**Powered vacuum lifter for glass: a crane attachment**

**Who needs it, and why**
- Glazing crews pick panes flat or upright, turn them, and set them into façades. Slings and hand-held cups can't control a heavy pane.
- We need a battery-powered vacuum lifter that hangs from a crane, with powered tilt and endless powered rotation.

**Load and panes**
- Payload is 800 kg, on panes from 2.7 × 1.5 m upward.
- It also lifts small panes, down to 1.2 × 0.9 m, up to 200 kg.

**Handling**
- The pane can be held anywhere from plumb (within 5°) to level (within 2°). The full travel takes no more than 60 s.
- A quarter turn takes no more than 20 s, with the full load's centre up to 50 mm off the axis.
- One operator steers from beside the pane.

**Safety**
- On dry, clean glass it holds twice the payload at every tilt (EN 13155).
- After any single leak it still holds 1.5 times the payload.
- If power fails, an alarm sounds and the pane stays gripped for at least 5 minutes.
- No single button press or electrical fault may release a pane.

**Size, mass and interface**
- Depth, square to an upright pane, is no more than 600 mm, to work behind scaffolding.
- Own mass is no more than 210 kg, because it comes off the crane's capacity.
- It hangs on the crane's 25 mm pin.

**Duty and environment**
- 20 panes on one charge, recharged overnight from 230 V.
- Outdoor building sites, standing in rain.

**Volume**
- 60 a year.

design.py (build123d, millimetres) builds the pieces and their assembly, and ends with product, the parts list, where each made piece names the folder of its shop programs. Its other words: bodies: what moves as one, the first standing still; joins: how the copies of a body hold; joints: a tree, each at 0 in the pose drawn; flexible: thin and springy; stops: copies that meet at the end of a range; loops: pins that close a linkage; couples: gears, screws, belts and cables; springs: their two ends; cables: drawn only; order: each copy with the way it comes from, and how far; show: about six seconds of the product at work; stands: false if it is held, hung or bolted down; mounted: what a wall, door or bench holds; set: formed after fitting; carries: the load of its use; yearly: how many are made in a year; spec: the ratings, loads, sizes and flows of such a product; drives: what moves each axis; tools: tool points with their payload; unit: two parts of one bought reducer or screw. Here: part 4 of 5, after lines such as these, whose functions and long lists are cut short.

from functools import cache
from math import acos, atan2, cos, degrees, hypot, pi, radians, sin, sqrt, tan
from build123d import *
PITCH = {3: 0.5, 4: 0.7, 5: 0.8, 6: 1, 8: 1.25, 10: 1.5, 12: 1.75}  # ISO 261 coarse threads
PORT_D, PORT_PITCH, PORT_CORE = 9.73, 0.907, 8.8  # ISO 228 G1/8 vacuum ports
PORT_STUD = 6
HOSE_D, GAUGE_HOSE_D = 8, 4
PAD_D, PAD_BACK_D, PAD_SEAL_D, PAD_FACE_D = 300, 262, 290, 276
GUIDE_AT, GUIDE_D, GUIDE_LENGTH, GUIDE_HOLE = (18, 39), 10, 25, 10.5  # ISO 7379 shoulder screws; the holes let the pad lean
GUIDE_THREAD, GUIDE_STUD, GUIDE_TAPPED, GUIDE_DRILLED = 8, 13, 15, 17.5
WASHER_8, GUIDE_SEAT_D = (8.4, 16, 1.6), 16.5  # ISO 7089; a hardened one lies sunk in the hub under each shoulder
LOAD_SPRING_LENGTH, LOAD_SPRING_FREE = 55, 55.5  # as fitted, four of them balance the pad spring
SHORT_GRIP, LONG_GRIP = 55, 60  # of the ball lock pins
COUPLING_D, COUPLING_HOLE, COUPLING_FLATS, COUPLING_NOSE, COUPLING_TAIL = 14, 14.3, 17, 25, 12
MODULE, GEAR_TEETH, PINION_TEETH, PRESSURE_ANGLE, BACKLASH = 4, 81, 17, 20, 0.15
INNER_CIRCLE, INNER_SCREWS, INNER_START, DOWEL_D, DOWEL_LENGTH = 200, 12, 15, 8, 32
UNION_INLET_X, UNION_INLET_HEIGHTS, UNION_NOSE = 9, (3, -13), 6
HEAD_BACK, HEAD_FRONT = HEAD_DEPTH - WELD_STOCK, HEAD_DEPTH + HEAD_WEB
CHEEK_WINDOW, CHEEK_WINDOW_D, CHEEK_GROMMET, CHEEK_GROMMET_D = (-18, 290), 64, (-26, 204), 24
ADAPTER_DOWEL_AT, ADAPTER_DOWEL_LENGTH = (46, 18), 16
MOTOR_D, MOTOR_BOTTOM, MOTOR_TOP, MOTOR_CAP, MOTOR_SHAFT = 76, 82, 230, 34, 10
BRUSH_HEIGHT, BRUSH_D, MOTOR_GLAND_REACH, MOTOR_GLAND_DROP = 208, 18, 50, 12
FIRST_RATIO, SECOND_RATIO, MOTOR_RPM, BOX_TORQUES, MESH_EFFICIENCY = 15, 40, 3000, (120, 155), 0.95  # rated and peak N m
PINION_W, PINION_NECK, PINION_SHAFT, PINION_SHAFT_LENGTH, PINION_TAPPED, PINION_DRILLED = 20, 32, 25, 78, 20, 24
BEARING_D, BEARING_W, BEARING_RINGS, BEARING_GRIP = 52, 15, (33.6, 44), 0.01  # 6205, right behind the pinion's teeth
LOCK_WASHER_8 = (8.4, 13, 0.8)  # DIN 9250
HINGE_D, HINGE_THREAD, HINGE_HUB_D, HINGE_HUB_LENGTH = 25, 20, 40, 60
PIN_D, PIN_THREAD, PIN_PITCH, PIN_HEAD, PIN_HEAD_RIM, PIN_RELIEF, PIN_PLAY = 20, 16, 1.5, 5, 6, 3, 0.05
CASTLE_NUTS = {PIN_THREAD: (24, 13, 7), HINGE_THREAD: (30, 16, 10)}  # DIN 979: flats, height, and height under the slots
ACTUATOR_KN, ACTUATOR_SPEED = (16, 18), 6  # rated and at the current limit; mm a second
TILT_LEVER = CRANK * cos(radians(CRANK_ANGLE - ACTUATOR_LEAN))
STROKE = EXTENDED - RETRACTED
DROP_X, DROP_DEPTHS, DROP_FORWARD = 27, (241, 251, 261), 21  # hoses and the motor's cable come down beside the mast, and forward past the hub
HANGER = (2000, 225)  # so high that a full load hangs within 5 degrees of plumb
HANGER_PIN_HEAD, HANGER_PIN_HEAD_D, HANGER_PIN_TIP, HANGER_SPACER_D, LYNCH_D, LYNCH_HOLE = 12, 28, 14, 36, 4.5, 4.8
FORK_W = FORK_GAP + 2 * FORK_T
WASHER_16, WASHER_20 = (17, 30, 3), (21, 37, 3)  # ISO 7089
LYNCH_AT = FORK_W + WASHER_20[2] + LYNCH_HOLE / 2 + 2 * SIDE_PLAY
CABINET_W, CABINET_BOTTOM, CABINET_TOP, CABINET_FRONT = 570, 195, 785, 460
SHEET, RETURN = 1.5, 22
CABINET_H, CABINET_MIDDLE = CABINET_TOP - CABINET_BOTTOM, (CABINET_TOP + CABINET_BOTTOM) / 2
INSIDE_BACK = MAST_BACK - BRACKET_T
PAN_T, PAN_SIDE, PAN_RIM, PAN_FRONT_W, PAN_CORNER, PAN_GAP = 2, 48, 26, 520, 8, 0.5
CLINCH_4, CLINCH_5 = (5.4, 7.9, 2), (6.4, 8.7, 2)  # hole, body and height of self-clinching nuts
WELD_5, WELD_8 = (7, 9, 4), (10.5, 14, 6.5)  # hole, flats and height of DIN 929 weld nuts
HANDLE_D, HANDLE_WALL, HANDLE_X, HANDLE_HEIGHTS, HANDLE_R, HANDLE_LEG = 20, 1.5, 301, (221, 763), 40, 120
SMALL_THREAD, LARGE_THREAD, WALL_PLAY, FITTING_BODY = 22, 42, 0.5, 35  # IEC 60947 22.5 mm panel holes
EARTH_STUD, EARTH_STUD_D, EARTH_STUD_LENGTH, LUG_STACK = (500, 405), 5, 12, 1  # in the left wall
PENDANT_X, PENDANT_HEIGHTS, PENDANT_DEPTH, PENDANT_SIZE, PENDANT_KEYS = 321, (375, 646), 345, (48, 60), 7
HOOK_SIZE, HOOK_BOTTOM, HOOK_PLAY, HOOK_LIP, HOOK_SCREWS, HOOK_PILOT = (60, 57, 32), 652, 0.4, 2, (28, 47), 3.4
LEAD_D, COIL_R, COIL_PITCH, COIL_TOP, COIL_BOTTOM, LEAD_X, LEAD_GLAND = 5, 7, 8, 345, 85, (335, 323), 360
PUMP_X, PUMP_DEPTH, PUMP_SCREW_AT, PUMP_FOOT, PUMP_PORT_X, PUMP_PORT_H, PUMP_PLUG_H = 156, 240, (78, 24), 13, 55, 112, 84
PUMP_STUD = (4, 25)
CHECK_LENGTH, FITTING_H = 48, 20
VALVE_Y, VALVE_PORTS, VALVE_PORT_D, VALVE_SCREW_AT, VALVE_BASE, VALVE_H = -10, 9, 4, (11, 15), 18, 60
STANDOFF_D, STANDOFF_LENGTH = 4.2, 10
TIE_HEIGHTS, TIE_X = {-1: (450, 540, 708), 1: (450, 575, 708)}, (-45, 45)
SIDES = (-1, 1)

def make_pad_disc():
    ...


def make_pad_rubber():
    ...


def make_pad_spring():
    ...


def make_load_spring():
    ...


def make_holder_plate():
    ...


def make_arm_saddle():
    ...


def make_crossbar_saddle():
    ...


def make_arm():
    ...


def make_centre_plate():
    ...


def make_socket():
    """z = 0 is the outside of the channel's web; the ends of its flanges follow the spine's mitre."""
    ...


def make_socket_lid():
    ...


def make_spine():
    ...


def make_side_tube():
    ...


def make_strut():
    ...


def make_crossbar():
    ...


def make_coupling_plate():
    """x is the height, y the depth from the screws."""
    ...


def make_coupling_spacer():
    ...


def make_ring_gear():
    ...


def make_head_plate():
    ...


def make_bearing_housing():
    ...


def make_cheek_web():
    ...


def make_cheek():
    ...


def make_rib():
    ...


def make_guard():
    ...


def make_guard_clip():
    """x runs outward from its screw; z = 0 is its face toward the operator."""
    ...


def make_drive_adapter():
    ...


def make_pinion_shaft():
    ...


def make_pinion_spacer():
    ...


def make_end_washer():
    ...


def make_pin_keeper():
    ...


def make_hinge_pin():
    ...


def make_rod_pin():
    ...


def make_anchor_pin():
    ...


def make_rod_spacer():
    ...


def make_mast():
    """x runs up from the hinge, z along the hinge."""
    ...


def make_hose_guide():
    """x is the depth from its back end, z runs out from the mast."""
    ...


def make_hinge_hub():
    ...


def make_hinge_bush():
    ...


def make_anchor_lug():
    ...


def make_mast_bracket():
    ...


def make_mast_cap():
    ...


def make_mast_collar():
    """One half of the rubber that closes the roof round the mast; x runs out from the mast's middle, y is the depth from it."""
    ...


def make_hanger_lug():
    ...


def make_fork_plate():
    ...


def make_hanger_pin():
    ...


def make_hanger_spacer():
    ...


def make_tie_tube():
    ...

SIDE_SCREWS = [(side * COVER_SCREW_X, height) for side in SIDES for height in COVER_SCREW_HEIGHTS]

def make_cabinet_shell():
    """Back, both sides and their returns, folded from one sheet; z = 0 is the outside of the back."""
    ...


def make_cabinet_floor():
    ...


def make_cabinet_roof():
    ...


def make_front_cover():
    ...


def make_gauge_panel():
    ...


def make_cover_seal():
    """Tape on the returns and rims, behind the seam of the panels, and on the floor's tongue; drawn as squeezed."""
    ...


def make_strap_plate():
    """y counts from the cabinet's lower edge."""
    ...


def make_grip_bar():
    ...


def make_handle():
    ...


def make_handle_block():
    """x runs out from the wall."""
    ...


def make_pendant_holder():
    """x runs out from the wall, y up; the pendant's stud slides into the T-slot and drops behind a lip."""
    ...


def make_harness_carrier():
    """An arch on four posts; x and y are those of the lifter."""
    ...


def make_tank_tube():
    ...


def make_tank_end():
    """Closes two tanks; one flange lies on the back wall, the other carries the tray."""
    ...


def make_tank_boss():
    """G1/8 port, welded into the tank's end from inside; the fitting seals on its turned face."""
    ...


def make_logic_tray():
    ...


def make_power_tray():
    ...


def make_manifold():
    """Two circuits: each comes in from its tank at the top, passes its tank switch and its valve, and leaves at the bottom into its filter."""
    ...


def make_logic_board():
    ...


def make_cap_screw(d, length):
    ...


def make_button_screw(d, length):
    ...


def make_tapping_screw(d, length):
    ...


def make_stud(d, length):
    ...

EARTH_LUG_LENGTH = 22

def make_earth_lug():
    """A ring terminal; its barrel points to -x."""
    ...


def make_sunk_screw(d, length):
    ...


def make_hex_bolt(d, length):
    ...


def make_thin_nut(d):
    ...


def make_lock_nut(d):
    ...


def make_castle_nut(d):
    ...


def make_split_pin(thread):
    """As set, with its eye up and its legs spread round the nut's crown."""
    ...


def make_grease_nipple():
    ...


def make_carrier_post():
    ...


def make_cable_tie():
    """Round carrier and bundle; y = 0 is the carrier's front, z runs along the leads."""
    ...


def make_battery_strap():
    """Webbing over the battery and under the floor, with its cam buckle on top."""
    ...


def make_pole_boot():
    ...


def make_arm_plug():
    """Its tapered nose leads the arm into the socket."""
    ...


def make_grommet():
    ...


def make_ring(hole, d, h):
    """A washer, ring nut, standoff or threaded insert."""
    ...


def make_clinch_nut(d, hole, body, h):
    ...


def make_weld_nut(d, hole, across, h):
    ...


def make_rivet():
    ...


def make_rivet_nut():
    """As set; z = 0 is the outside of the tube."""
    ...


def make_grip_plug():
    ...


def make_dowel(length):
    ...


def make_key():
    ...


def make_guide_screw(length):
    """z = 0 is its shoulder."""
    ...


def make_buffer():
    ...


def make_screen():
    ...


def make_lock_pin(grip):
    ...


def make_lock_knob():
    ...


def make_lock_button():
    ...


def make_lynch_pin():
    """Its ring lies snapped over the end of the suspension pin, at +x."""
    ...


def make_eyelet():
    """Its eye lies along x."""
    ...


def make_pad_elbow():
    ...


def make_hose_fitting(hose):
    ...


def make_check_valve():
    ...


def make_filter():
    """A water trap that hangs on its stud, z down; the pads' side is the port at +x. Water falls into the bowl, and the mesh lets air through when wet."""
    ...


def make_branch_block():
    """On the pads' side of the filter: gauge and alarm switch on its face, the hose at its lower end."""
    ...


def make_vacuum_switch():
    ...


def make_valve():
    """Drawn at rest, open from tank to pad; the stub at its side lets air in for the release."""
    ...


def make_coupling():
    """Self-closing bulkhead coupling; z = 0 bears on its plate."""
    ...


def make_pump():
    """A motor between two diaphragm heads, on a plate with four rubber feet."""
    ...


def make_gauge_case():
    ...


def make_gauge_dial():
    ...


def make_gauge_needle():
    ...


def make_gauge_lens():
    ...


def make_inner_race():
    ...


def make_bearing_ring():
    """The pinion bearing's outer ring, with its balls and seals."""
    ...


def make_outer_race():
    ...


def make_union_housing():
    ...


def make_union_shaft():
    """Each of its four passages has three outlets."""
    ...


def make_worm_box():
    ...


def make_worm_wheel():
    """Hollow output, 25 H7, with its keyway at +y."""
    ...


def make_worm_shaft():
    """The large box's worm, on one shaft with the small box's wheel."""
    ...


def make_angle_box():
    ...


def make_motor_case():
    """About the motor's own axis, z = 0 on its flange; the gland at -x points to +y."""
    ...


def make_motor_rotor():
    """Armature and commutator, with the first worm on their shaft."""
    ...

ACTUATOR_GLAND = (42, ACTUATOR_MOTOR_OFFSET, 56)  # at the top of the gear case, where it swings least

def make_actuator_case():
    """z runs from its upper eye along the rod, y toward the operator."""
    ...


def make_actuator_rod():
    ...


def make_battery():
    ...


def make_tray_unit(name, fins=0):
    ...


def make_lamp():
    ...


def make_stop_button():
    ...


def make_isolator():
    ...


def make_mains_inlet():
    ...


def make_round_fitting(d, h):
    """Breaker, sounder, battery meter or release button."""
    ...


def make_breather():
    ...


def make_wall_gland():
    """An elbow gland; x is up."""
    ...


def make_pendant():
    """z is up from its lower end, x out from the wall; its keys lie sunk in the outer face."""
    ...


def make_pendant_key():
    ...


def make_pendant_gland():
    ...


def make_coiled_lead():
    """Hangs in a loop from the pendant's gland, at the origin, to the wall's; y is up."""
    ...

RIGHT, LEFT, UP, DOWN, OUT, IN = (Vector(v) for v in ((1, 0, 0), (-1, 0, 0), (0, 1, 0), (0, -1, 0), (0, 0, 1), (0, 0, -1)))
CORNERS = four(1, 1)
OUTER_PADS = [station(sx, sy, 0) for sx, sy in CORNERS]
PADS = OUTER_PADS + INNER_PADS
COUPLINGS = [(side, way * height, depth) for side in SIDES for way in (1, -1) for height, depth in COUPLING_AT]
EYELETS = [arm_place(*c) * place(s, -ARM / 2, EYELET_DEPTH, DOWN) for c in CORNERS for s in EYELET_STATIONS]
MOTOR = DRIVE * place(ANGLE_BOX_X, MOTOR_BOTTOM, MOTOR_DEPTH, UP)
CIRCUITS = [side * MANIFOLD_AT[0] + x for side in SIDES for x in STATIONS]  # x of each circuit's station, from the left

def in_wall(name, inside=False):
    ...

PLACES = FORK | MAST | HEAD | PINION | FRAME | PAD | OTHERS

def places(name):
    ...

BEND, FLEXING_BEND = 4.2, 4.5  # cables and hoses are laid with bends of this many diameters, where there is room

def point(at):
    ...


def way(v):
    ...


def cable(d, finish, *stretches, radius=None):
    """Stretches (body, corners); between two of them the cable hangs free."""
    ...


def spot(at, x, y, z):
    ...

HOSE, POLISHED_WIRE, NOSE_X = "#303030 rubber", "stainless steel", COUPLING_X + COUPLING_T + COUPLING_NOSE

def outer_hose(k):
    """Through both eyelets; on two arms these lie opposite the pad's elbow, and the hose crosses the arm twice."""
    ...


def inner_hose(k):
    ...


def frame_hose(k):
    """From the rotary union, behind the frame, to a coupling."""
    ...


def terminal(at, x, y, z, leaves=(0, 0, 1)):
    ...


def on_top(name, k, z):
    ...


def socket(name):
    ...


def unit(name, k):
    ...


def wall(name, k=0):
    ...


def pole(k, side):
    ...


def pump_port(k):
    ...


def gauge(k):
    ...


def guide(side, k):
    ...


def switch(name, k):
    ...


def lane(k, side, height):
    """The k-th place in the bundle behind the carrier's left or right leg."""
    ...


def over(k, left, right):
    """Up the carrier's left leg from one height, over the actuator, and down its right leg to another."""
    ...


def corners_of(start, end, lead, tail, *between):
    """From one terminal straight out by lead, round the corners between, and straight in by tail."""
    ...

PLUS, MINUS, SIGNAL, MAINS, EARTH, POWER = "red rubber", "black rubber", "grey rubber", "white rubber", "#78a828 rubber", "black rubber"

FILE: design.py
CIRCUIT_DROPS = ((-1, 0), (-1, 1), (1, 1), (1, 0))
ACTUATOR_LEAD = terminal(PLACES["Actuator case"][0], *ACTUATOR_GLAND, RIGHT)
TIE_GAP = 24  # a lead joins or leaves the bundle this far from a tie
LOW, HIGH = TIE_HEIGHTS[1][0] - 2 * TIE_GAP, TIE_HEIGHTS[1][-1] - TIE_GAP
RUNS = {  # diameter, sheath, both terminals, the straight lengths at them, and the corners between
    **{f"pump hose {k + 1}": (HOSE_D, HOSE, pump_port(k), on_top("Check valve", k, CHECK_LENGTH - 4), 25, 25) for k in range(4)},
    "tank hose 1": (HOSE_D, HOSE, on_top("Hose fitting", 0, FITTING_H - 4), on_top("Hose fitting", 4, FITTING_H - 4), 32, 35),
    "tank hose 2": (HOSE_D, HOSE, on_top("Hose fitting", 1, FITTING_H - 4), on_top("Hose fitting", 5, FITTING_H - 4), 32, 35, (-97, 721, 304)),
    "tank hose 3": (HOSE_D, HOSE, on_top("Hose fitting", 2, FITTING_H - 4), on_top("Hose fitting", 6, FITTING_H - 4), 32, 35, (97, 721, 304)),
    "tank hose 4": (HOSE_D, HOSE, on_top("Hose fitting", 3, FITTING_H - 4), on_top("Hose fitting", 7, FITTING_H - 4), 32, 35),
    **{f"circuit {k + 1}": (HOSE_D, HOSE, on_top("Hose fitting", 8 + k, FITTING_H - 4), guide(side, drop), 45, 60 - 14 * (1 - drop),
                            (CIRCUITS[k] - side * 30, 372 + 14 * drop, 280), (side * 80, 358 + 14 * drop, 280)) for k, (side, drop) in enumerate(CIRCUIT_DROPS)},
    "motor": (HOSE_D, POWER, unit("rotation driver", 4), guide(1, 2), 28, 80, lane(17, 1, 525), lane(17, 1, LOW + 6), (110, 406, 295)),
    "actuator": (HOSE_D, POWER, unit("tilt driver", 4), ACTUATOR_LEAD, 42, 42),
    "gauge hose 1": (GAUGE_HOSE_D, HOSE, on_top("Gauge fitting", 0, FITTING_H - 4), gauge(0), 22, 24, (-213, 585, 390), (-213, 680, 390)),
    "gauge hose 2": (GAUGE_HOSE_D, HOSE, on_top("Gauge fitting", 1, FITTING_H - 4), gauge(1), 18, 64, (-168, 580, 384), (-168, 680, 384), (-150, 725, 360)),
    "gauge hose 3": (GAUGE_HOSE_D, HOSE, on_top("Gauge fitting", 2, FITTING_H - 4), gauge(2), 18, 64, (168, 580, 384), (168, 680, 384), (150, 725, 360)),
    "gauge hose 4": (GAUGE_HOSE_D, HOSE, on_top("Gauge fitting", 3, FITTING_H - 4), gauge(3), 22, 24, (213, 585, 390), (213, 680, 390)),
    "battery link": (6, PLUS, pole(0, 1), pole(1, -1), 34, 34, (-72, 410, 330), (-72, 410, 193), (72, 410, 193), (72, 410, 330)),  # behind the mast
    "plus": (6, PLUS, pole(0, -1), wall("breaker", -1), 75, 50, (-200, 437, 405)),
    "fused plus": (6, PLUS, wall("breaker", 1), wall("isolator", -1), 24, 24, (-240, 470, 436), (-240, 600, 436)),
    "switched plus": (6, PLUS, wall("isolator", 1), unit("distributor", 0), 50, 22, *over(4, HIGH, 555)),
    "minus": (6, MINUS, pole(1, 1), unit("distributor", 5), 60, 40),
    "contactor plus": (6, PLUS, unit("distributor", 3), unit("contactor", 5), 38, 24),
    "tilt plus": (5, PLUS, unit("contactor", 0), unit("tilt driver", 3), 20, 38),
    "rotation plus": (5, PLUS, unit("contactor", 2), unit("rotation driver", 3), 20, 38),
    "tilt minus": (5, MINUS, unit("distributor", 1), unit("tilt driver", 5), 24, 28),
    "rotation minus": (5, MINUS, unit("distributor", 2), unit("rotation driver", 5), 25, 29),
    "logic supply": (5, POWER, socket("supply"), unit("distributor", 4), 40, 22, *over(3, 575, 520)),
    "charge plus": (5, PLUS, unit("charger", 0), wall("breaker", 1), 24, 40, (-170, 470, 405)),
    "charge minus": (5, MINUS, unit("charger", 5), unit("distributor", 5), 22, 22, *over(0, 505, 520)),
    "mains": (5, MAINS, wall("inlet", -1), unit("charger", 3), 60, 30),
    "earth": (3, EARTH, wall("inlet", 1), terminal(PLACES["Earth lug"][0], -EARTH_LUG_LENGTH, 0, 2.5, LEFT), 12, 12, (-256, 480, 428), (-262, 534, 420)),
    **{f"switch {k + 1}": (4, SIGNAL, socket(f"switch {k + 1}"), switch("Tank switch", k), 96 - 20 * k, 36 - 20 * k) for k in range(2)},
    **{f"valve {k + 1}": (4, SIGNAL, socket(f"valve {k + 1}"), on_top("Release valve", k, VALVE_H), 104 - 10 * k, 28 - 10 * k) for k in range(2)},
    **{f"alarm {k + 1}": (4, SIGNAL, socket(f"alarm {k + 1}"), switch("Vacuum switch", k), 124 - 10 * k, 28 - 10 * k) for k in range(2)},
    "stop": (4, SIGNAL, socket("stop"), wall("stop"), 50, 24, (-224, 745, 335)),
    "left lamp": (4, SIGNAL, socket("left lamp"), wall("left lamp"), 50, 24),
    "left pump": (4, SIGNAL, socket("left pump"), on_top("Vacuum pump", 0, PUMP_PLUG_H), 50, 50, lane(17, -1, 500), lane(17, -1, LOW), (-130, LOW, 250)),
    "right pump": (4, SIGNAL, socket("right pump"), on_top("Vacuum pump", 1, PUMP_PLUG_H), 40, 50, *over(9, 575, LOW), (140, LOW, 250)),
    "pendant": (LEAD_D, SIGNAL, socket("pendant"), terminal(in_wall("gland"), 0, 0, -8, IN), 45, 30, *over(14, HIGH, LOW + 8), (225, LOW + 8, 375)),
    "contactor": (4, SIGNAL, socket("contactor"), unit("contactor", 4), 40, 18, *over(5, 575, 520)),
    "meter": (4, SIGNAL, socket("meter"), wall("meter"), 40, 30, *over(2, 580, 480)),
    "sounder": (4, SIGNAL, socket("sounder"), wall("sounder"), 40, 24, *over(1, 592, 610)),
    "tilt driver": (4, SIGNAL, socket("tilt driver"), unit("tilt driver", 0), 45, 20, *over(15, HIGH, HIGH)),
    "rotation driver": (4, SIGNAL, socket("rotation driver"), unit("rotation driver", 1), 45, 20, *over(18, HIGH, HIGH)),
    "right lamp": (4, SIGNAL, socket("right lamp"), wall("right lamp"), 45, 24, *over(16, HIGH, HIGH)),
    "release": (4, SIGNAL, socket("release"), wall("release"), 45, 24, *over(19, HIGH, HIGH), (175, HIGH, 345), (224, 745, 335)),
    **{f"switch {k + 3}": (4, SIGNAL, socket(f"switch {k + 3}"), switch("Tank switch", k + 2), 45, 16 + 20 * k, *over(13 - k, 670, 665)) for k in range(2)},
    **{f"valve {k + 3}": (4, SIGNAL, socket(f"valve {k + 3}"), on_top("Release valve", k + 2, VALVE_H), 45, 18 + 10 * k, *over(11 - k, 645 - 8 * k, 632 - 10 * k)) for k in range(2)},
    **{f"alarm {k + 3}": (4, SIGNAL, socket(f"alarm {k + 3}"), switch("Vacuum switch", k + 2), 45, 18 + 10 * k, *over(8 - k, 615 - 8 * k, 538 - 10 * k)) for k in range(2)},
}


def down_the_mast(name):
    """A run on from its guide, to where it hangs free in front of the hinge."""
    corners = corners_of(*RUNS[name][2:])
    x, _, depth = corners.pop()
    return "mast", [*corners, (x, CABINET_BOTTOM + 20, depth), (x, CABINET_BOTTOM - 30, depth + DROP_FORWARD), (x, CABINET_BOTTOM - 45, depth + DROP_FORWARD)]


def circuit_hose(k):
    """On from the guide, in front of the hinge and under the mast's foot into the rotary union."""
    (side, drop), inlet = CIRCUIT_DROPS[k], HEAD_FRONT + UNION_NOSE
    x, height = side * UNION_INLET_X, UNION_INLET_HEIGHTS[drop]
    under = [(side * DROP_X, height, inlet + 58), (side * DROP_X, height, inlet + 44), (x, height, inlet + 14), (x, height, inlet - 4)]
    return cable(HOSE_D, HOSE, down_the_mast(f"circuit {k + 1}"), ("head", under))


def motor_cable():
    """On from the guide, through the left cheek and behind the motor to its gland."""
    (height, depth), gland = CHEEK_GROMMET, spot(MOTOR, -MOTOR_GLAND_REACH, MOTOR_GLAND_DROP, BRUSH_HEIGHT - MOTOR_BOTTOM)
    behind = HEAD_FRONT + 18
    return cable(HOSE_D, POWER, down_the_mast("motor"), ("head", [(0, height - 6, depth + 40), (0, height - 3, depth), (-60, height + 2, depth), (-95, height + 6, behind), (gland.X, gland.Y, behind), gland]))


def actuator_cable():
    """A free loop of two wide bends, up from the driver, which follows the actuator's swing."""
    start, lower, upper, gland = corners_of(*RUNS["actuator"][2:])
    return cable(HOSE_D, POWER, ("mast", [start, lower, (lower + upper) / 2]), ("actuator", [gland + RIGHT * 4, gland]), radius=FLEXING_BEND * HOSE_D)


PENDANT_CORES = [(LEAD_X[0], LEAD_GLAND + 10, PENDANT_DEPTH), (LEAD_X[0], PENDANT_HEIGHTS[0] + 9, PENDANT_DEPTH)]  # from the coiled lead to the terminals
LANYARD = [(x, HANGER[0] + rise, HANGER[1] + reach) for x, rise, reach in (  # ties the lynch pin to the suspension pin's head
    (FORK_W / 2 - LYNCH_AT, 13, 3), (-48, 2, 60), (-42, -2, 108), (42, -3, 108), (48, -3, 60), (FORK_W / 2 + HANGER_PIN_HEAD / 2, 0, HANGER_PIN_HEAD_D / 2 - 1))]
MOVING = ("motor", "actuator", "circuit")
CABLES = ([outer_hose(k) for k in range(4)] + [inner_hose(k) for k in range(4)] + [frame_hose(k) for k in range(len(COUPLINGS))]
          + [circuit_hose(k) for k in range(4)] + [motor_cable(), actuator_cable(), cable(4, SIGNAL, ("mast", PENDANT_CORES)), cable(1.5, POLISHED_WIRE, ("fork", LANYARD), radius=25)]
          + [cable(d, sheath, ("mast", corners_of(*run))) for name, (d, sheath, *run) in RUNS.items() if not name.startswith(MOVING)])


# ---------------------------------------------------------------- Joins and order of assembly


def every(*names):
    return [f"{name}-{k + 1}" for name in names for k in range(len(PLACES[name]))]


def joined(how, ones, others):
    """Joins copies in pairs; a shorter list is shared out evenly over the longer."""
    return [[one, others[k * len(others) // len(ones)], how] for k, one in enumerate(ones)]


def place_of(copy):
    name, number = copy.rsplit("-", 1)
    return PLACES[name][int(number) - 1]


def heading(at, axis=(0, 0, 1)):
    return spot(at, *axis) - at.position


def put(copies, side=None, travel=60):
    """One step: the copies go in together, from that side."""
    return [{"put": [copies] if isinstance(copies, str) else copies, **({"from": way(side), "travel": travel} if side else {})}]


def each(copies, side, travel=60):
    return [step for copy in copies for step in put(copy, side, travel)]


def along_axis(copies, travel=40, sense=1):
    """Screws, nuts and pins come along their own z; those that come the same way share a step."""
    sides = {}
    for copy in copies:
        sides.setdefault(tuple(way(heading(place_of(copy)) * sense)), []).append(copy)
    return [{"put": same, "from": list(side), "travel": travel} for side, same in sides.items()]


def from_inside(copies, travel, sense=1):
    """Likewise, for those that come in through the cabinet's open front."""
    return [{"put": step["put"], "path": [way(heading(place_of(step["put"][0])) * sense * travel), way(OUT * (CABINET_FRONT - INSIDE_BACK))]} for step in along_axis(copies)]


def group(name, steps, side, travel):
    return [{"group": name, "steps": steps}] + put("@" + name, side, travel)


def lock(k):
    """The k-th lock pin goes in with its button pressed."""
    pin = every("Short lock pin", "Long lock pin")[k]
    return put([pin, f"Lock knob-{k + 1}", f"Lock button-{k + 1}"], heading(place_of(pin)), 80)


PAD_SADDLES = every("Arm saddle")[:4] + every("Crossbar saddle")
ARM_NUTS, FRAME_NUTS = every("Rivet nut")[:len(EYELETS)], every("Rivet nut")[len(EYELETS):]
SHELL_NUTS = [f"Cover nut-{k + 1}" for k in range(len(SIDE_SCREWS))]
FLOOR_NUTS, ROOF_NUTS = (every("Cover nut")[len(SIDE_SCREWS) + k:][:2] for k in (0, 2))
FLOOR_RIVETS, ROOF_RIVETS = ([copy for copy in every("Rivet") if place_of(copy).position.Y * side > CABINET_MIDDLE * side] for side in SIDES)
LOGIC_NUTS, POWER_NUTS = ([copy for copy in every("Manifold nut", "Unit nut") if place_of(copy).position.X * side > 0] for side in SIDES)
GEAR_MOTOR_PARTS = every("Worm box", "Angle box", "Motor case", "Motor rotor", "Worm shaft", "Worm wheel")
EARLY_FITTINGS, LATE_FITTINGS = every("Stop button", "Release button", "Breather", "Wall gland"), every("Ready lamp", "Isolator", "Mains inlet", "Main breaker", "Alarm sounder", "Battery meter")


def wall_steps(fittings):
    nuts = [nut for nut in every("Small ring nut", "Large ring nut") for one in fittings if (place_of(nut).position - place_of(one).position).length < 2 * SHEET]
    return along_axis(fittings, 60) + from_inside(nuts, 40)


def on_pad(k, *names):
    """Those of these copies that belong to the k-th pad."""
    return [copy for copy in every(*names) if (PADS[k].inverse() * place_of(copy)).position.length < PAD_D / 2]


def pin_steps(kind):
    return put(f"{kind} pin-1", LEFT, 115) + put(f"{kind} washer-1", RIGHT, 30) + put(f"{kind} nut-1", RIGHT, 25) + put(f"{kind} split pin-1", UP, 40)

def pad_steps(k):
    n, pin = k + 1, k if k < len(OUTER_PADS) else k + 2 * len(OUTER_PADS)
    holder = put(f"Holder plate-{n}") + put(PAD_SADDLES[k], OUT) + put(f"Pad buffer-{n}", IN, 20)
    steps = (put(f"Pad disc-{n}") + put(f"Pad rubber-{n}", IN, 30) + put(f"Pad screen-{n}", IN, 15) + put(f"Pad elbow-{n}", OUT, 20) + put(f"Pad spring-{n}", OUT, 20)
             + put(on_pad(k, "Guide washer"), OUT, 10) + group(f"holder {n}", holder, OUT, 40) + along_axis(on_pad(k, "Load spring"), 20)
             + put(on_pad(k, "Guide screw", "Long guide screw"), OUT, 90))
    return group(f"pad {n}", steps, IN, 120) + lock(pin)


def arm_steps(k):
    arm = put(f"Arm-{k + 1}") + along_axis([f"Arm plug-{k + 1}"], 20) + along_axis(ARM_NUTS[2 * k:2 * k + 2], 15) + along_axis(every("Hose eyelet")[2 * k:2 * k + 2], 15)
    return group(f"arm {k + 1}", arm, -heading(PLACES["Arm"][k], (1, 0, 0)), 180) + lock(k + 8) + put(f"Arm saddle-{k + 5}", IN) + lock(k + 4)


def tank_steps(k):
    end = lambda n: put(f"Tank end-{n + 1}") + along_axis(every("Tank boss")[2 * n:2 * n + 2], 15, -1) + along_axis(every("Tank nut")[4 * n:4 * n + 4], 10)
    pair = slice(2 * k, 2 * k + 2)
    steps = end(2 * k) + put(every("Tank tube")[pair], UP, 30) + group(f"tank top {k + 1}", end(2 * k + 1), UP, 30) + put(every("Check valve")[pair], DOWN, 30) + put(every("Hose fitting")[pair], UP, 30)
    return [{"group": f"tanks {k + 1}", "steps": steps}] + put(f"@tanks {k + 1}", OUT, 300)


def manifold_steps(k):
    pair = slice(2 * k, 2 * k + 2)
    steps = (put(f"Manifold-{k + 1}") + put(every("Hose fitting")[4:][pair], UP, 20) + put(every("Vacuum filter")[pair], DOWN, 20) + put(every("Branch block")[pair], OUT, 20)
             + put(every("Hose fitting")[8:][pair], DOWN, 20) + put(every("Gauge fitting")[pair], OUT, 20) + put(every("Vacuum switch")[pair] + every("Tank switch")[pair], OUT, 20)
             + put(every("Release valve")[pair], OUT, 20) + put(every("Valve screw")[4 * k:4 * k + 4], OUT))
    return group(f"manifold {k + 1}", steps, OUT, 200)


def handle_steps(k):
    pair = slice(2 * k, 2 * k + 2)
    steps = put(f"Handle-{k + 1}") + put(every("Handle insert")[pair], IN, 30) + put(every("Handle block")[pair], IN, 20) + put(every("Handle screw")[pair], IN, 70)
    return group(f"handle {k + 1}", steps, RIGHT * SIDES[k], 60)


FRAME_STEPS = (
    put("Centre plate-1") + put(every("Spine"), IN)
    + [step for k in range(1, 5) for step in group(f"socket {k}", put(f"Socket-{k}") + along_axis([f"Socket lid-{k}"], 20), IN, 60)]
    + put(every("Side tube"), IN) + put(every("Strut"), IN) + put(every("Crossbar"), IN)
    + along_axis(FRAME_NUTS, 15)
    + group("gear", put("Ring gear-1") + put(every("Gear dowel"), OUT), OUT, 30) + put(every("Inner race", "Outer race"), OUT, 40) + along_axis(every("Inner race screw"), 60)
    + [step for k, side in enumerate(SIDES) for step in put(every("Coupling spacer")[2 * k:2 * k + 2], RIGHT * side, 20) + group(
        f"couplings {k + 1}", put(f"Coupling plate-{k + 1}") + along_axis(every("Quick coupling")[6 * k:6 * k + 6], 20) + along_axis(every("Coupling nut")[6 * k:6 * k + 6], 20),
        RIGHT * side, 30)]
    + along_axis(every("Coupling screw")))
HEAD_STEPS = (
    group("head", put("Head plate-1") + put("Bearing housing-1", IN) + put(every("Cheek"), OUT) + along_axis(["Cheek web-1"], 20) + put(every("Rib"), OUT) + put(every("Hinge keeper", "Rod keeper"), LEFT, 20)
          + put(every("Adapter dowel"), OUT, 20) + put("Cheek grommet-1", LEFT, 20) + put(every("Union housing", "Union shaft"), IN) + along_axis(every("Union screw"))
          + put(every("Bearing outer ring", "Bearing inner ring"), IN, 30) + put("Pinion shaft-1", IN, 150) + put("Pinion spacer-1", OUT, 110) + put("Pinion key-1", UP, 20), OUT, 130)
    + along_axis(every("Outer race screw"))
    + group("guard", put("Guard-1") + put(every("Guard clip"), OUT, 30), OUT, 320) + along_axis(every("Guard screw"))
    + group("rotation drive", put(GEAR_MOTOR_PARTS) + put("Drive adapter-1", IN, 20) + along_axis(every("Worm box screw")), OUT, 300)
    + put("End washer-1", OUT, 20) + put("End lock washer-1", OUT, 20) + along_axis(every("End screw"))
    + along_axis(every("Adapter screw")))
MAST_STEPS = (
    put("Mast-1") + put("Hinge hub-1", LEFT) + put(every("Anchor lug"), OUT) + put("Anchor keeper-1", LEFT, 20) + put(every("Mast bracket"), IN) + put("Mast cap-1", UP) + put("Hanger lug-1", UP)
    + along_axis(every("Hinge bush"), 30, -1) + put("Grease nipple-1", DOWN, 30) + put(every("Actuator case", "Actuator rod"), OUT, 100) + pin_steps("Anchor")
    + along_axis(every("Hose guide"), 20) + along_axis(every("Hose guide screw"), 20)
    + group("shell", put("Cabinet shell-1") + along_axis(SHELL_NUTS, 10) + put("Earth stud-1", LEFT, 20), IN, 300) + along_axis(every("Cabinet screw"))
    + group("floor", put("Cabinet floor-1") + put(every("Pump stud"), DOWN, 30) + along_axis(every("Strap nut"), 10) + along_axis(FLOOR_NUTS, 10), DOWN, 450) + along_axis(FLOOR_RIVETS, 15)
    + [{"group": "roof", "steps": put("Cabinet roof-1") + along_axis(ROOF_NUTS, 10)}, {"put": ["@roof"], "path": [way(UP * 60), way(OUT * 300)]}] + along_axis(ROOF_RIVETS, 15) + put("Mast collar-1", RIGHT, 40) + put("Mast collar-2", LEFT, 40)
    + handle_steps(0) + handle_steps(1) + from_inside(every("Block screw"), 40) + put("Pendant holder-1", RIGHT) + from_inside(every("Holder screw"), 45)
    + from_inside(["Earth lug-1"], 30) + from_inside(["Earth nut-1"], 30) + wall_steps(EARLY_FITTINGS)
    + [{"put": [copy], "path": [way(UP * 35), way(OUT * 280)]} for copy in every("Vacuum pump")] + from_inside(every("Pump nut"), 40)
    + tank_steps(0) + tank_steps(1) + along_axis(every("Tank screw"), 20)
    + group("logic tray", put("Logic tray-1") + put(every("Board standoff") + LOGIC_NUTS, IN, 20), OUT, 200)
    + group("power tray", put("Power tray-1") + put(POWER_NUTS, IN, 20), OUT, 200) + along_axis(every("Tray screw", "Carrier post"), 20)
    + manifold_steps(0) + manifold_steps(1) + along_axis(every("Manifold screw"))
    + put("Logic board-1", OUT, 180) + along_axis(every("Board screw"), 20) + put(every("Charger", "Motor driver", "Contactor", "Distributor"), OUT, 180) + along_axis(every("Unit screw"), 20)
    + wall_steps(LATE_FITTINGS) + [{"put": ["Harness carrier-1"], "path": [way(OUT * 10), way(DOWN * 20), way(OUT * 80)]}] + along_axis(every("Carrier screw"), 20) + [{"put": [copy], "in_place": "tied"} for copy in every("Cable tie")]
    # The batteries go in last, and come out again with only cover and straps off.
    + [{"put": [copy], "path": [way(UP * (PAN_RIM + 1)), way(OUT * 160)]} for copy in every("Battery")]
    + [{"put": [copy], "in_place": "threaded"} for copy in every("Battery strap")] + from_inside(every("Pole boot"), 12))
FINISH_STEPS = (
    put(every("Rod spacer"), OUT) + pin_steps("Hinge") + pin_steps("Rod")
    + put(every("Hanger spacer"), UP) + group("fork", put("Fork plate-1") + put("Tie tube-1", RIGHT) + put("Fork plate-2", RIGHT) + put("Tie bolt-1", LEFT, 80) + put("Tie nut-1", RIGHT, 20), UP, 100)
    + put("Hanger pin-1", RIGHT, 90) + put("Hanger washer-1", LEFT, 20) + put("Lynch pin-1", UP, 40)
    + [step for k in range(len(OUTER_PADS)) for step in arm_steps(k)] + [step for k in range(len(PADS)) for step in pad_steps(k)]
    + [{"group": "pendant", "steps": put(every("Pendant", "Pendant key", "Pendant stop")) + put("Pendant gland-1", DOWN, 20)}]
    + [{"put": ["@pendant"], "path": [way(UP * (HOOK_LIP + HOOK_PLAY)), way(RIGHT * 60)]}] + put("Coiled lead-1", DOWN, 30) + put("Cover seal-1", OUT, 20)
    + group("gauges", put("Gauge panel-1") + [step for k in range(1, 5) for step in put([f"{name}-{k}" for name in ("Gauge", "Gauge dial", "Gauge needle", "Gauge lens")], OUT)]
            + along_axis(every("Large ring nut")[:4], 50), OUT, 60)
    + put("Front cover-1", OUT) + along_axis(every("Cover screw"), 20)
    + group("strap", put("Strap plate-1") + put("Grip bar-1", OUT, 20) + along_axis(every("Grip plug"), 20), OUT, 40) + along_axis(every("Strap washer"), 20) + along_axis(every("Strap bolt")))

# The tie nut, eyelets, buffers and all screws of head, drive, slewing ring and pads get medium thread locker, which is listed as no join
# The hub's space between the bushes, the pins and the gear are greased as they go in.
JOINS = (
    # MAG fillet welds
    joined("weld", every("Spine", "Socket", "Strut", "Crossbar"), ["Centre plate-1"]) + joined("weld", every("Socket"), every("Spine"))
    + joined("weld", every("Strut"), every("Socket")) + joined("weld", every("Strut"), every("Crossbar"))
    + joined("weld", every("Socket lid"), every("Socket")) + [[f"Side tube-{(sx + 3) // 2}", lid, "weld"] for lid, (sx, _) in zip(every("Socket lid"), CORNERS)]
    + joined("weld", every("Cheek", "Rib", "Bearing housing"), ["Head plate-1"]) + joined("weld", every("Rib"), every("Cheek")) + joined("weld", every("Cheek"), ["Cheek web-1"])
    + joined("weld", every("Hinge keeper", "Rod keeper"), ["Cheek-1"]) + [["Anchor keeper-1", "Anchor lug-1", "weld"]]
    + joined("weld", every("Hinge hub", "Anchor lug", "Mast bracket", "Mast cap"), ["Mast-1"]) + [["Hanger lug-1", "Mast cap-1", "weld"]]
    + joined("weld", PAD_SADDLES, every("Holder plate"))
    # TIG welds, tight on the tanks
    + joined("weld", every("Tank tube"), every("Tank end")[::2]) + joined("weld", every("Tank tube"), every("Tank end")[1::2]) + [["Grip bar-1", "Strap plate-1", "weld"]]
    + joined("weld", every("Tank boss"), every("Tank end")) + joined("weld", every("Handle insert"), every("Handle"))
    # spot and projection welds
    + joined("weld", every("Guard clip"), ["Guard-1"]) + joined("weld", every("Strap nut"), ["Cabinet floor-1"]) + joined("weld", every("Tank nut"), every("Tank end"))
    # press fits, self-clinching nuts and studs, and rivet nuts
    + joined("press", every("Adapter dowel"), ["Head plate-1"]) + joined("press", every("Pump stud"), ["Cabinet floor-1"]) + [["Earth stud-1", "Cabinet shell-1", "press"]]
    + joined("stake", ARM_NUTS, every("Arm")) + joined("stake", FRAME_NUTS, every("Side tube"))
    + joined("press", every("Hinge bush"), ["Hinge hub-1"]) + joined("press", every("Gear dowel"), ["Ring gear-1"]) + [["Pinion key-1", "Pinion shaft-1", "press"]]
    + joined("press", SHELL_NUTS, ["Cabinet shell-1"]) + joined("press", FLOOR_NUTS, ["Cabinet floor-1"]) + joined("press", ROOF_NUTS, ["Cabinet roof-1"])
    + joined("press", every("Board standoff"), ["Logic tray-1"]) + joined("press", LOGIC_NUTS, ["Logic tray-1"]) + joined("press", POWER_NUTS, ["Power tray-1"])
    + joined("press", every("Grip plug"), ["Grip bar-1"]) + joined("press", every("Arm plug"), every("Arm")) + joined("press", every("Pole boot"), every("Battery"))
    + [["Bearing outer ring-1", "Bearing housing-1", "press"], ["Bearing inner ring-1", "Pinion shaft-1", "press"]]
    # split pins, with their legs spread
    + [[f"{kind} split pin-1", f"{kind} pin-1", "stake"] for kind in ("Hinge", "Rod", "Anchor")]
    # PU sealant beds the roof's flanges, fills its bend reliefs and holds the collar; the cover's seal is self-adhesive
    + joined("glue", every("Cabinet roof", "Cover seal"), ["Cabinet shell-1"]) + joined("glue", every("Mast collar"), ["Cabinet roof-1"])
    # straps and ties
    + joined("tie", every("Battery strap"), every("Battery")) + joined("tie", every("Battery strap"), ["Cabinet floor-1"]) + joined("tie", every("Cable tie"), ["Harness carrier-1"])
    + joined("overmould", every("Pad rubber"), every("Pad disc")) + joined("press", every("Pad screen"), every("Pad rubber"))
    + joined("snap", every("Short lock pin", "Long lock pin"), every("Arm saddle", "Socket", "Crossbar saddle"))
    # as the gauges come
    + joined("glue", every("Gauge dial"), every("Gauge")) + joined("press", every("Gauge needle"), every("Gauge")) + joined("press", every("Gauge lens"), every("Gauge"))
    # the lynch pin's sprung ring folds over the pin's end, and only keeps it from sliding out
    + [["Lynch pin-1", "Hanger pin-1", "clamp"], ["Cheek grommet-1", "Cheek-1", "snap"]]
    + [["Pendant-1", "Pendant holder-1", "rests"]] + [["Coiled lead-1", gland, "clamp"] for gland in every("Pendant gland", "Wall gland")])


if __name__ == "__main__":
    assembly = Compound(children=[
        *[at * make_fork_plate() for at in places("Fork plate")],  # Fork plate
        places("Tie tube")[0] * make_tie_tube(),  # Tie tube-1
        places("Tie bolt")[0] * make_hex_bolt(12, 70),  # Tie bolt-1
        places("Tie nut")[0] * make_thin_nut(12),  # Tie nut-1
        places("Hanger pin")[0] * make_hanger_pin(),  # Hanger pin-1
        *[at * make_hanger_spacer() for at in places("Hanger spacer")],  # Hanger spacer
        places("Hanger washer")[0] * make_ring(*WASHER_20),  # Hanger washer-1
        places("Lynch pin")[0] * make_lynch_pin(),  # Lynch pin-1
        places("Mast")[0] * make_mast(),  # Mast-1
        places("Hinge hub")[0] * make_hinge_hub(),  # Hinge hub-1
        *[at * make_hinge_bush() for at in places("Hinge bush")],  # Hinge bush
        places("Grease nipple")[0] * make_grease_nipple(),  # Grease nipple-1
        *[at * make_anchor_lug() for at in places("Anchor lug")],  # Anchor lug
        places("Anchor pin")[0] * make_anchor_pin(),  # Anchor pin-1
        places("Anchor washer")[0] * make_ring(*WASHER_16),  # Anchor washer-1
        places("Anchor nut")[0] * make_castle_nut(PIN_THREAD),  # Anchor nut-1
        places("Anchor split pin")[0] * make_split_pin(PIN_THREAD),  # Anchor split pin-1
        places("Anchor keeper")[0] * make_pin_keeper(),  # Anchor keeper-1
        *[at * make_mast_bracket() for at in places("Mast bracket")],  # Mast bracket
        places("Mast cap")[0] * make_mast_cap(),  # Mast cap-1
        places("Hanger lug")[0] * make_hanger_lug(),  # Hanger lug-1
        places("Actuator case")[0] * make_actuator_case(),  # Actuator case-1
        places("Actuator rod")[0] * make_actuator_rod(),  # Actuator rod-1
        *[at * make_hose_guide() for at in places("Hose guide")],  # Hose guide
        *[at * make_cap_screw(4, 12) for at in places("Hose guide screw")],  # Hose guide screw
        places("Earth stud")[0] * make_stud(EARTH_STUD_D, EARTH_STUD_LENGTH),  # Earth stud-1
        places("Earth lug")[0] * make_earth_lug(),  # Earth lug-1
        places("Earth nut")[0] * make_lock_nut(EARTH_STUD_D),  # Earth nut-1
        places("Cabinet shell")[0] * make_cabinet_shell(),  # Cabinet shell-1
        *[at * make_button_screw(8, 10) for at in places("Cabinet screw")],  # Cabinet screw
        places("Cabinet floor")[0] * make_cabinet_floor(),  # Cabinet floor-1
        places("Cabinet roof")[0] * make_cabinet_roof(),  # Cabinet roof-1
        *[at * make_mast_collar() for at in places("Mast collar")],  # Mast collar
        *[at * make_rivet() for at in places("Rivet")],  # Rivet
        *[at * make_clinch_nut(4, *CLINCH_4) for at in places("Cover nut")],  # Cover nut
        places("Cover seal")[0] * make_cover_seal(),  # Cover seal-1
        *[at * make_button_screw(4, 8) for at in places("Cover screw")],  # Cover screw
        places("Front cover")[0] * make_front_cover(),  # Front cover-1
        places("Gauge panel")[0] * make_gauge_panel(),  # Gauge panel-1
        *[at * make_gauge_case() for at in places("Gauge")],  # Gauge
        *[at * make_gauge_dial() for at in places("Gauge dial")],  # Gauge dial
        *[at * make_gauge_needle() for at in places("Gauge needle")],  # Gauge needle
        *[at * make_gauge_lens() for at in places("Gauge lens")],  # Gauge lens
        *[at * make_ring(LARGE_THREAD, LARGE_THREAD + 8, 6) for at in places("Large ring nut")],  # Large ring nut
        places("Strap plate")[0] * make_strap_plate(),  # Strap plate-1
        places("Grip bar")[0] * make_grip_bar(),  # Grip bar-1
        *[at * make_grip_plug() for at in places("Grip plug")],  # Grip plug
        *[at * make_weld_nut(8, *WELD_8) for at in places("Strap nut")],  # Strap nut
        *[at * make_ring(*WASHER_8) for at in places("Strap washer")],  # Strap washer
        *[at * make_hex_bolt(8, 20) for at in places("Strap bolt")],  # Strap bolt
        *[at * make_handle() for at in places("Handle")],  # Handle
        *[at * make_handle_block() for at in places("Handle block")],  # Handle block
        *[at * make_ring(8, HANDLE_D - 2 * HANDLE_WALL, 20) for at in places("Handle insert")],  # Handle insert
        *[at * make_cap_screw(8, 30) for at in places("Handle screw")],  # Handle screw
        *[at * make_button_screw(5, 10) for at in places("Block screw")],  # Block screw
        *[at * make_lamp() for at in places("Ready lamp")],  # Ready lamp
        places("Isolator")[0] * make_isolator(),  # Isolator-1
        places("Stop button")[0] * make_stop_button(),  # Stop button-1
        places("Release button")[0] * make_round_fitting(30, 8),  # Release button-1
        places("Mains inlet")[0] * make_mains_inlet(),  # Mains inlet-1
        places("Main breaker")[0] * make_round_fitting(28, 17),  # Main breaker-1
        places("Breather")[0] * make_breather(),  # Breather-1
        places("Alarm sounder")[0] * make_round_fitting(30, 13),  # Alarm sounder-1
        places("Battery meter")[0] * make_round_fitting(30, 12),  # Battery meter-1
        places("Wall gland")[0] * make_wall_gland(),  # Wall gland-1
        *[at * make_ring(SMALL_THREAD, SMALL_THREAD + 7, 6) for at in places("Small ring nut")],  # Small ring nut
        places("Pendant holder")[0] * make_pendant_holder(),  # Pendant holder-1
        *[at * make_tapping_screw(4.2, 16) for at in places("Holder screw")],  # Holder screw
        places("Pendant")[0] * make_pendant(),  # Pendant-1
        *[at * make_pendant_key() for at in places("Pendant key")],  # Pendant key
        places("Pendant stop")[0] * make_pendant_key(),  # Pendant stop-1
        places("Pendant gland")[0] * make_pendant_gland(),  # Pendant gland-1
        places("Coiled lead")[0] * make_coiled_lead(),  # Coiled lead-1
        *[at * make_battery() for at in places("Battery")],  # Battery
        *[at * make_battery_strap() for at in places("Battery strap")],  # Battery strap
        *[at * make_pole_boot() for at in places("Pole boot")],  # Pole boot
        *[at * make_pump() for at in places("Vacuum pump")],  # Vacuum pump
        *[at * make_stud(*PUMP_STUD) for at in places("Pump stud")],  # Pump stud
        *[at * make_lock_nut(PUMP_STUD[0]) for at in places("Pump nut")],  # Pump nut
        *[at * make_tank_tube() for at in places("Tank tube")],  # Tank tube
        *[at * make_tank_end() for at in places("Tank end")],  # Tank end
        *[at * make_tank_boss() for at in places("Tank boss")],  # Tank boss
        *[at * make_weld_nut(5, *WELD_5) for at in places("Tank nut")],  # Tank nut
        *[at * make_button_screw(5, 10) for at in places("Tank screw")],  # Tank screw
        *[at * make_check_valve() for at in places("Check valve")],  # Check valve
        *[at * make_hose_fitting(HOSE_D) for at in places("Hose fitting")],  # Hose fitting
        places("Logic tray")[0] * make_logic_tray(),  # Logic tray-1
        places("Power tray")[0] * make_power_tray(),  # Power tray-1
        *[at * make_button_screw(5, 10) for at in places("Tray screw")],  # Tray screw
        *[at * make_carrier_post() for at in places("Carrier post")],  # Carrier post
        places("Harness carrier")[0] * make_harness_carrier(),  # Harness carrier-1
        *[at * make_button_screw(5, 10) for at in places("Carrier screw")],  # Carrier screw
        *[at * make_cable_tie() for at in places("Cable tie")],  # Cable tie
        *[at * make_manifold() for at in places("Manifold")],  # Manifold
        *[at * make_cap_screw(5, 30) for at in places("Manifold screw")],  # Manifold screw
        *[at * make_clinch_nut(5, *CLINCH_5) for at in places("Manifold nut")],  # Manifold nut
        *[at * make_valve() for at in places("Release valve")],  # Release valve
        *[at * make_cap_screw(4, 25) for at in places("Valve screw")],  # Valve screw
        *[at * make_vacuum_switch() for at in places("Tank switch")],  # Tank switch
        *[at * make_vacuum_switch() for at in places("Vacuum switch")],  # Vacuum switch
        *[at * make_hose_fitting(GAUGE_HOSE_D) for at in places("Gauge fitting")],  # Gauge fitting
        *[at * make_filter() for at in places("Vacuum filter")],  # Vacuum filter
        *[at * make_branch_block() for at in places("Branch block")],  # Branch block
        places("Logic board")[0] * make_logic_board(),  # Logic board-1
        *[at * make_ring(3, STANDOFF_D, STANDOFF_LENGTH) for at in places("Board standoff")],  # Board standoff
        *[at * make_button_screw(3, 6) for at in places("Board screw")],  # Board screw
        places("Charger")[0] * make_tray_unit("charger", 9),  # Charger-1
        *[at * make_tray_unit("tilt driver", 6) for at in places("Motor driver")],  # Motor driver
        places("Contactor")[0] * make_tray_unit("contactor"),  # Contactor-1
        places("Distributor")[0] * make_tray_unit("distributor"),  # Distributor-1
        *[at * make_clinch_nut(4, *CLINCH_4) for at in places("Unit nut")],  # Unit nut
        *[at * make_cap_screw(4, 8) for at in places("Unit screw")],  # Unit screw
        places("Head plate")[0] * make_head_plate(),  # Head plate-1
        places("Bearing housing")[0] * make_bearing_housing(),  # Bearing housing-1
        places("Bearing outer ring")[0] * make_bearing_ring(),  # Bearing outer ring-1
        places("Bearing inner ring")[0] * make_ring(PINION_SHAFT, BEARING_RINGS[0], BEARING_W),  # Bearing inner ring-1
        *[at * make_cheek() for at in places("Cheek")],  # Cheek
        places("Cheek web")[0] * make_cheek_web(),  # Cheek web-1
        *[at * make_rib() for at in places("Rib")],  # Rib
        places("Cheek grommet")[0] * make_grommet(),  # Cheek grommet-1
        places("Outer race")[0] * make_outer_race(),  # Outer race-1
        *[at * make_cap_screw(6, 20) for at in places("Outer race screw")],  # Outer race screw
        places("Union housing")[0] * make_union_housing(),  # Union housing-1
        *[at * make_cap_screw(5, 20) for at in places("Union screw")],  # Union screw
        places("Guard")[0] * make_guard(),  # Guard-1
        *[at * make_guard_clip() for at in places("Guard clip")],  # Guard clip
        *[at * make_button_screw(5, 10) for at in places("Guard screw")],  # Guard screw
        places("Drive adapter")[0] * make_drive_adapter(),  # Drive adapter-1
        *[at * make_dowel(ADAPTER_DOWEL_LENGTH) for at in places("Adapter dowel")],  # Adapter dowel
        *[at * make_cap_screw(6, 16) for at in places("Adapter screw")],  # Adapter screw
        *[at * make_sunk_screw(6, 16) for at in places("Worm box screw")],  # Worm box screw
        places("Worm box")[0] * make_worm_box(),  # Worm box-1
        places("Angle box")[0] * make_angle_box(),  # Angle box-1
        places("Motor case")[0] * make_motor_case(),  # Motor case-1
        places("Motor rotor")[0] * make_motor_rotor(),  # Motor rotor-1
        places("Worm shaft")[0] * make_worm_shaft(),  # Worm shaft-1
        places("Worm wheel")[0] * make_worm_wheel(),  # Worm wheel-1
        places("Pinion shaft")[0] * make_pinion_shaft(),  # Pinion shaft-1
        places("Pinion spacer")[0] * make_pinion_spacer(),  # Pinion spacer-1
        places("Pinion key")[0] * make_key(),  # Pinion key-1
        places("End washer")[0] * make_end_washer(),  # End washer-1
        places("End lock washer")[0] * make_ring(*LOCK_WASHER_8),  # End lock washer-1
        places("End screw")[0] * make_button_screw(8, 20),  # End screw-1
        places("Hinge pin")[0] * make_hinge_pin(),  # Hinge pin-1
        places("Hinge washer")[0] * make_ring(*WASHER_20),  # Hinge washer-1
        places("Hinge nut")[0] * make_castle_nut(HINGE_THREAD),  # Hinge nut-1
        places("Hinge split pin")[0] * make_split_pin(HINGE_THREAD),  # Hinge split pin-1
        places("Hinge keeper")[0] * make_pin_keeper(),  # Hinge keeper-1
        places("Rod pin")[0] * make_rod_pin(),  # Rod pin-1
        places("Rod washer")[0] * make_ring(*WASHER_16),  # Rod washer-1
        places("Rod nut")[0] * make_castle_nut(PIN_THREAD),  # Rod nut-1
        places("Rod split pin")[0] * make_split_pin(PIN_THREAD),  # Rod split pin-1
        places("Rod keeper")[0] * make_pin_keeper(),  # Rod keeper-1
        *[at * make_rod_spacer() for at in places("Rod spacer")],  # Rod spacer
        places("Centre plate")[0] * make_centre_plate(),  # Centre plate-1
        *[at * make_spine() for at in places("Spine")],  # Spine
        *[at * make_socket() for at in places("Socket")],  # Socket
        *[at * make_socket_lid() for at in places("Socket lid")],  # Socket lid
        *[at * make_side_tube() for at in places("Side tube")],  # Side tube
        *[at * make_strut() for at in places("Strut")],  # Strut
        *[at * make_crossbar() for at in places("Crossbar")],  # Crossbar
        places("Ring gear")[0] * make_ring_gear(),  # Ring gear-1
        *[at * make_dowel(DOWEL_LENGTH) for at in places("Gear dowel")],  # Gear dowel
        places("Inner race")[0] * make_inner_race(),  # Inner race-1
        *[at * make_cap_screw(8, 45) for at in places("Inner race screw")],  # Inner race screw
        places("Union shaft")[0] * make_union_shaft(),  # Union shaft-1
        *[at * make_coupling_plate() for at in places("Coupling plate")],  # Coupling plate
        *[at * make_coupling_spacer() for at in places("Coupling spacer")],  # Coupling spacer
        *[at * make_button_screw(5, 25) for at in places("Coupling screw")],  # Coupling screw
        *[at * make_coupling() for at in places("Quick coupling")],  # Quick coupling
        *[at * make_thin_nut(COUPLING_D) for at in places("Coupling nut")],  # Coupling nut
        *[at * make_arm() for at in places("Arm")],  # Arm
        *[at * make_arm_plug() for at in places("Arm plug")],  # Arm plug
        *[at * make_rivet_nut() for at in places("Rivet nut")],  # Rivet nut
        *[at * make_eyelet() for at in places("Hose eyelet")],  # Hose eyelet
        *[at * make_arm_saddle() for at in places("Arm saddle")],  # Arm saddle
        *[at * make_crossbar_saddle() for at in places("Crossbar saddle")],  # Crossbar saddle
        *[at * make_lock_pin(SHORT_GRIP) for at in places("Short lock pin")],  # Short lock pin
        *[at * make_lock_pin(LONG_GRIP) for at in places("Long lock pin")],  # Long lock pin
        *[at * make_lock_knob() for at in places("Lock knob")],  # Lock knob
        *[at * make_lock_button() for at in places("Lock button")],  # Lock button
        *[at * make_holder_plate() for at in places("Holder plate")],  # Holder plate
        *[at * make_buffer() for at in places("Pad buffer")],  # Pad buffer
        *[at * make_pad_spring() for at in places("Pad spring")],  # Pad spring
        *[at * make_pad_rubber() for at in places("Pad rubber")],  # Pad rubber
        *[at * make_pad_disc() for at in places("Pad disc")],  # Pad disc
        *[at * make_screen() for at in places("Pad screen")],  # Pad screen
        *[at * make_pad_elbow() for at in places("Pad elbow")],  # Pad elbow
        *[at * make_guide_screw(GUIDE_LENGTH) for at in places("Guide screw")],  # Guide screw
        *[at * make_guide_screw(GUIDE_LENGTH + LOAD_SPRING_LENGTH) for at in places("Long guide screw")],  # Long guide screw
        *[at * make_ring(*WASHER_8) for at in places("Guide washer")],  # Guide washer
        *[at * make_load_spring() for at in places("Load spring")],  # Load spring
    ])

GREY, DARK, ORANGE, BLACK = "#6e6e6e paint", "#565656 paint", "#c25f19 paint", "black paint"
ZINC, NICKEL, POLISHED, CAST, PLASTIC, RED = "zinc steel", "nickel", "polished stainless steel", "#7e7e7e paint", "black plastic", "red plastic"
TURNED, TOUGH = "free-cutting steel 11SMnPb30", "alloy steel 42CrMo4"
ACTUATOR = f"linear actuator 24 V 400 W, {ACTUATOR_KN[0]} kN, {ACTUATOR_SPEED} mm/s, stroke {STROKE:.0f}, self-locking lead screw, end switches, IP65"
GEAR_MOTOR = f"gear motor 24 V 200 W {MOTOR_RPM} rpm with double worm gearbox {FIRST_RATIO}:1 x {SECOND_RATIO}:1, {BOX_TORQUES[0]} N m, self-locking, hollow output 25 H7"
SLEWING_RING = "sealed four-point slewing ring bearing 176 x 288 x 30, 5 kN m"
UNION = "rotary union for vacuum, four passages, 8 mm push-in ports"
GAUGE = "panel vacuum gauge 40 mm, 0 to -1 bar"
PENDANT_UNIT = "control pendant 24 V, six push buttons and stop, IP65"
LOCK_PIN = "ball lock pin 10 with push button (spring catch)"


def made(name, material, finish):
    return {"folder": name.lower().replace(" ", "_"), "material": material, "finish": finish}


def bought(name, finish, material, grams, *threads):
    return {"bought": name, "finish": finish, "material": material, "grams": grams, **({"threads": list(threads)} if threads else {})}


def male(d, pitch, length):
    return {"male": True, "d": d, "pitch": pitch, "from": [0, 0, 0], "to": [0, 0, -length]}


def female(d, pitch, z0, z1, x=0, y=0):
    return {"male": False, "d": d, "pitch": pitch, "from": [x, y, z0], "to": [x, y, z1]}


def tapped(d, spots, z, depth):
    return [female(d, PITCH[d], z, z + depth, x, y) for x, y in spots]


def port(at, inward):
    return {"male": False, "d": PORT_D, "pitch": PORT_PITCH, "from": list(at), "to": list(Vector(at) + inward * (PORT_STUD + 1))}


def castle_nut(d):
    return bought(f"thin castle nut DIN 979 M{d}x{PIN_PITCH}", ZINC, "steel", {PIN_THREAD: 23, HINGE_THREAD: 45}[d], female(d, PIN_PITCH, 0, CASTLE_NUTS[d][1]))


def guide_screw(length, grams):
    return bought(f"shoulder screw ISO 7379 {GUIDE_D} x {length} M8, class 012.9, zinc flake", ZINC, "steel", grams, male(GUIDE_THREAD, PITCH[GUIDE_THREAD], GUIDE_STUD))


def joint(name, kind, on, moves, at, axis, **more):
    return {"name": name, "type": kind, "on": on, "moves": moves, "at": point(at), "axis": way(axis), **more}


def vacuum(start, end):
    """The 0.8 bar lie below the air outside, not above it"""
    return {"of": "air", "bar": 0.8, "in": point(start), "out": point(end), "bore": VALVE_PORT_D - 1}


STUD, NECK = male(PORT_D, PORT_PITCH, PORT_STUD), male(SMALL_THREAD, 1, 12)
FLOATS = [f"float {k + 1}" for k in range(len(PADS))]
SPLIT_PINS = {d: {**bought(f"split pin ISO 1234 4 x {length}", ZINC, "steel", 3), "set": True} for d, length in ((PIN_THREAD, 32), (HINGE_THREAD, 36))}

PAYLOAD, PUMP_KPA, ALARM_KPA = 800, (75, 80), 70
UPRIGHT_LEAN, FLAT_LEAN = 6.4, -2  # of the mast under the full load, at the tilt's lower end and with the pane level
TILT_TORQUES = [round(kn * TILT_LEVER) for kn in ACTUATOR_KN]
ROTATION_TORQUES = [round(nm * MESH_EFFICIENCY * GEAR_TEETH / PINION_TEETH) for nm in BOX_TORQUES]
ROTATION_SPEED = MOTOR_RPM * 6 / (FIRST_RATIO * SECOND_RATIO * GEAR_TEETH / PINION_TEETH)

product = {
    "name": "Eight-pad vacuum glass lifter with powered tilt and rotation",
    "yearly": 60,
    "pieces": {
        "Fork plate": made("Fork plate", "structural steel S355", ZINC),
        "Tie tube": made("Tie tube", TURNED, ZINC),
        "Tie bolt": {"bought": "ISO4017 M12x70"},
        "Tie nut": {"bought": "ISO4035 M12"},
        "Hanger pin": made("Hanger pin", TOUGH, ZINC),
        "Hanger spacer": made("Hanger spacer", TURNED, ZINC),
        "Hanger washer": {"bought": "ISO7089 M20"},
        "Lynch pin": bought("lynch pin DIN 11023 4.5 x 32, with spring clip ring", "brass", "spring steel", 12),
        "Mast": made("Mast", "structural steel S355", GREY),
        "Hinge hub": made("Hinge hub", "structural steel S355", GREY),
        "Hinge bush": made("Hinge bush", "phosphor bronze", "bronze"),
        "Grease nipple": bought("grease nipple DIN 71412 A M6", ZINC, "steel", 3, male(6, PITCH[6], 4.5)),
        "Anchor lug": made("Anchor lug", "structural steel S355", GREY),
        "Anchor pin": made("Anchor pin", TOUGH, ZINC),
        "Anchor washer": {"bought": "ISO7089 M16"},
        "Anchor nut": castle_nut(PIN_THREAD),
        "Anchor split pin": SPLIT_PINS[PIN_THREAD],
        "Anchor keeper": made("Pin keeper", "structural steel S355", GREY),
        "Mast bracket": made("Mast bracket", "structural steel S355", GREY),
        "Mast cap": made("Mast cap", "structural steel S355", GREY),
        "Hanger lug": made("Hanger lug", "structural steel S355", GREY),
        "Actuator case": bought(ACTUATOR, BLACK, "aluminium", 5600),
        "Actuator rod": bought(ACTUATOR, "blackened steel", "steel", 1700),
        "Hose guide": made("Hose guide", "PA12", PLASTIC),
        "Hose guide screw": {"bought": "ISO4762 M4x12", "finish": ZINC},
        "Earth stud": {"bought": "STUD M5x12"},
        "Earth lug": bought("crimp ring terminal M5 for the earth wire", "tin", "copper", 1),
        "Earth nut": {"bought": "ISO7040 M5"},
        "Cabinet shell": made("Cabinet shell", "steel DC01", GREY),
        "Cabinet screw": {"bought": "ISO7380 M8x10", "finish": ZINC},
        "Cabinet floor": made("Cabinet floor", "steel DC01", GREY),
        "Cabinet roof": made("Cabinet roof", "steel DC01", GREY),
        "Mast collar": made("Mast collar", "rubber EPDM", "black rubber"),
        "Rivet": {"bought": "RIVET 4x3.5"},
        "Cover nut": {"bought": "CLINCH M4"},
        "Cover seal": bought("self-adhesive sealing tape 20 x 1.2", "black rubber", "rubber EPDM", 85),
        "Cover screw": {"bought": "ISO7380 M4x8", "finish": ZINC},
        "Front cover": made("Front cover", "steel DC01", ORANGE),
        "Gauge panel": made("Gauge panel", "steel DC01", ORANGE),
        "Gauge": bought(GAUGE, "chrome", "stainless steel", 70, male(LARGE_THREAD, 1, 12)),
        "Gauge dial": bought(GAUGE, "white paint", "aluminium", 3),
        "Gauge needle": bought(GAUGE, BLACK, "aluminium", 0.3),
        "Gauge lens": bought(GAUGE, "clear", "PC", 2),
        "Large ring nut": bought("panel ring nut M42x1", PLASTIC, "PA6", 4, female(LARGE_THREAD, 1, 0, 6)),
        "Strap plate": made("Strap plate", "structural steel S355", GREY),
        "Grip bar": made("Grip bar", "stainless steel 304", POLISHED),
        "Grip plug": bought("ribbed end plug for 18 x 2 tube", "light grey rubber", "rubber TPE", 2),
        "Strap nut": bought("weld nut DIN 929 M8", GREY, "steel", 6, female(8, PITCH[8], -0.8, WELD_8[2])),
        "Strap washer": {"bought": "ISO7089 M8"},
        "Strap bolt": {"bought": "ISO4017 M8x20"},
        "Handle": made("Handle", "stainless steel 304", POLISHED),
        "Handle block": made("Handle block", "aluminium 6061-T6", BLACK),
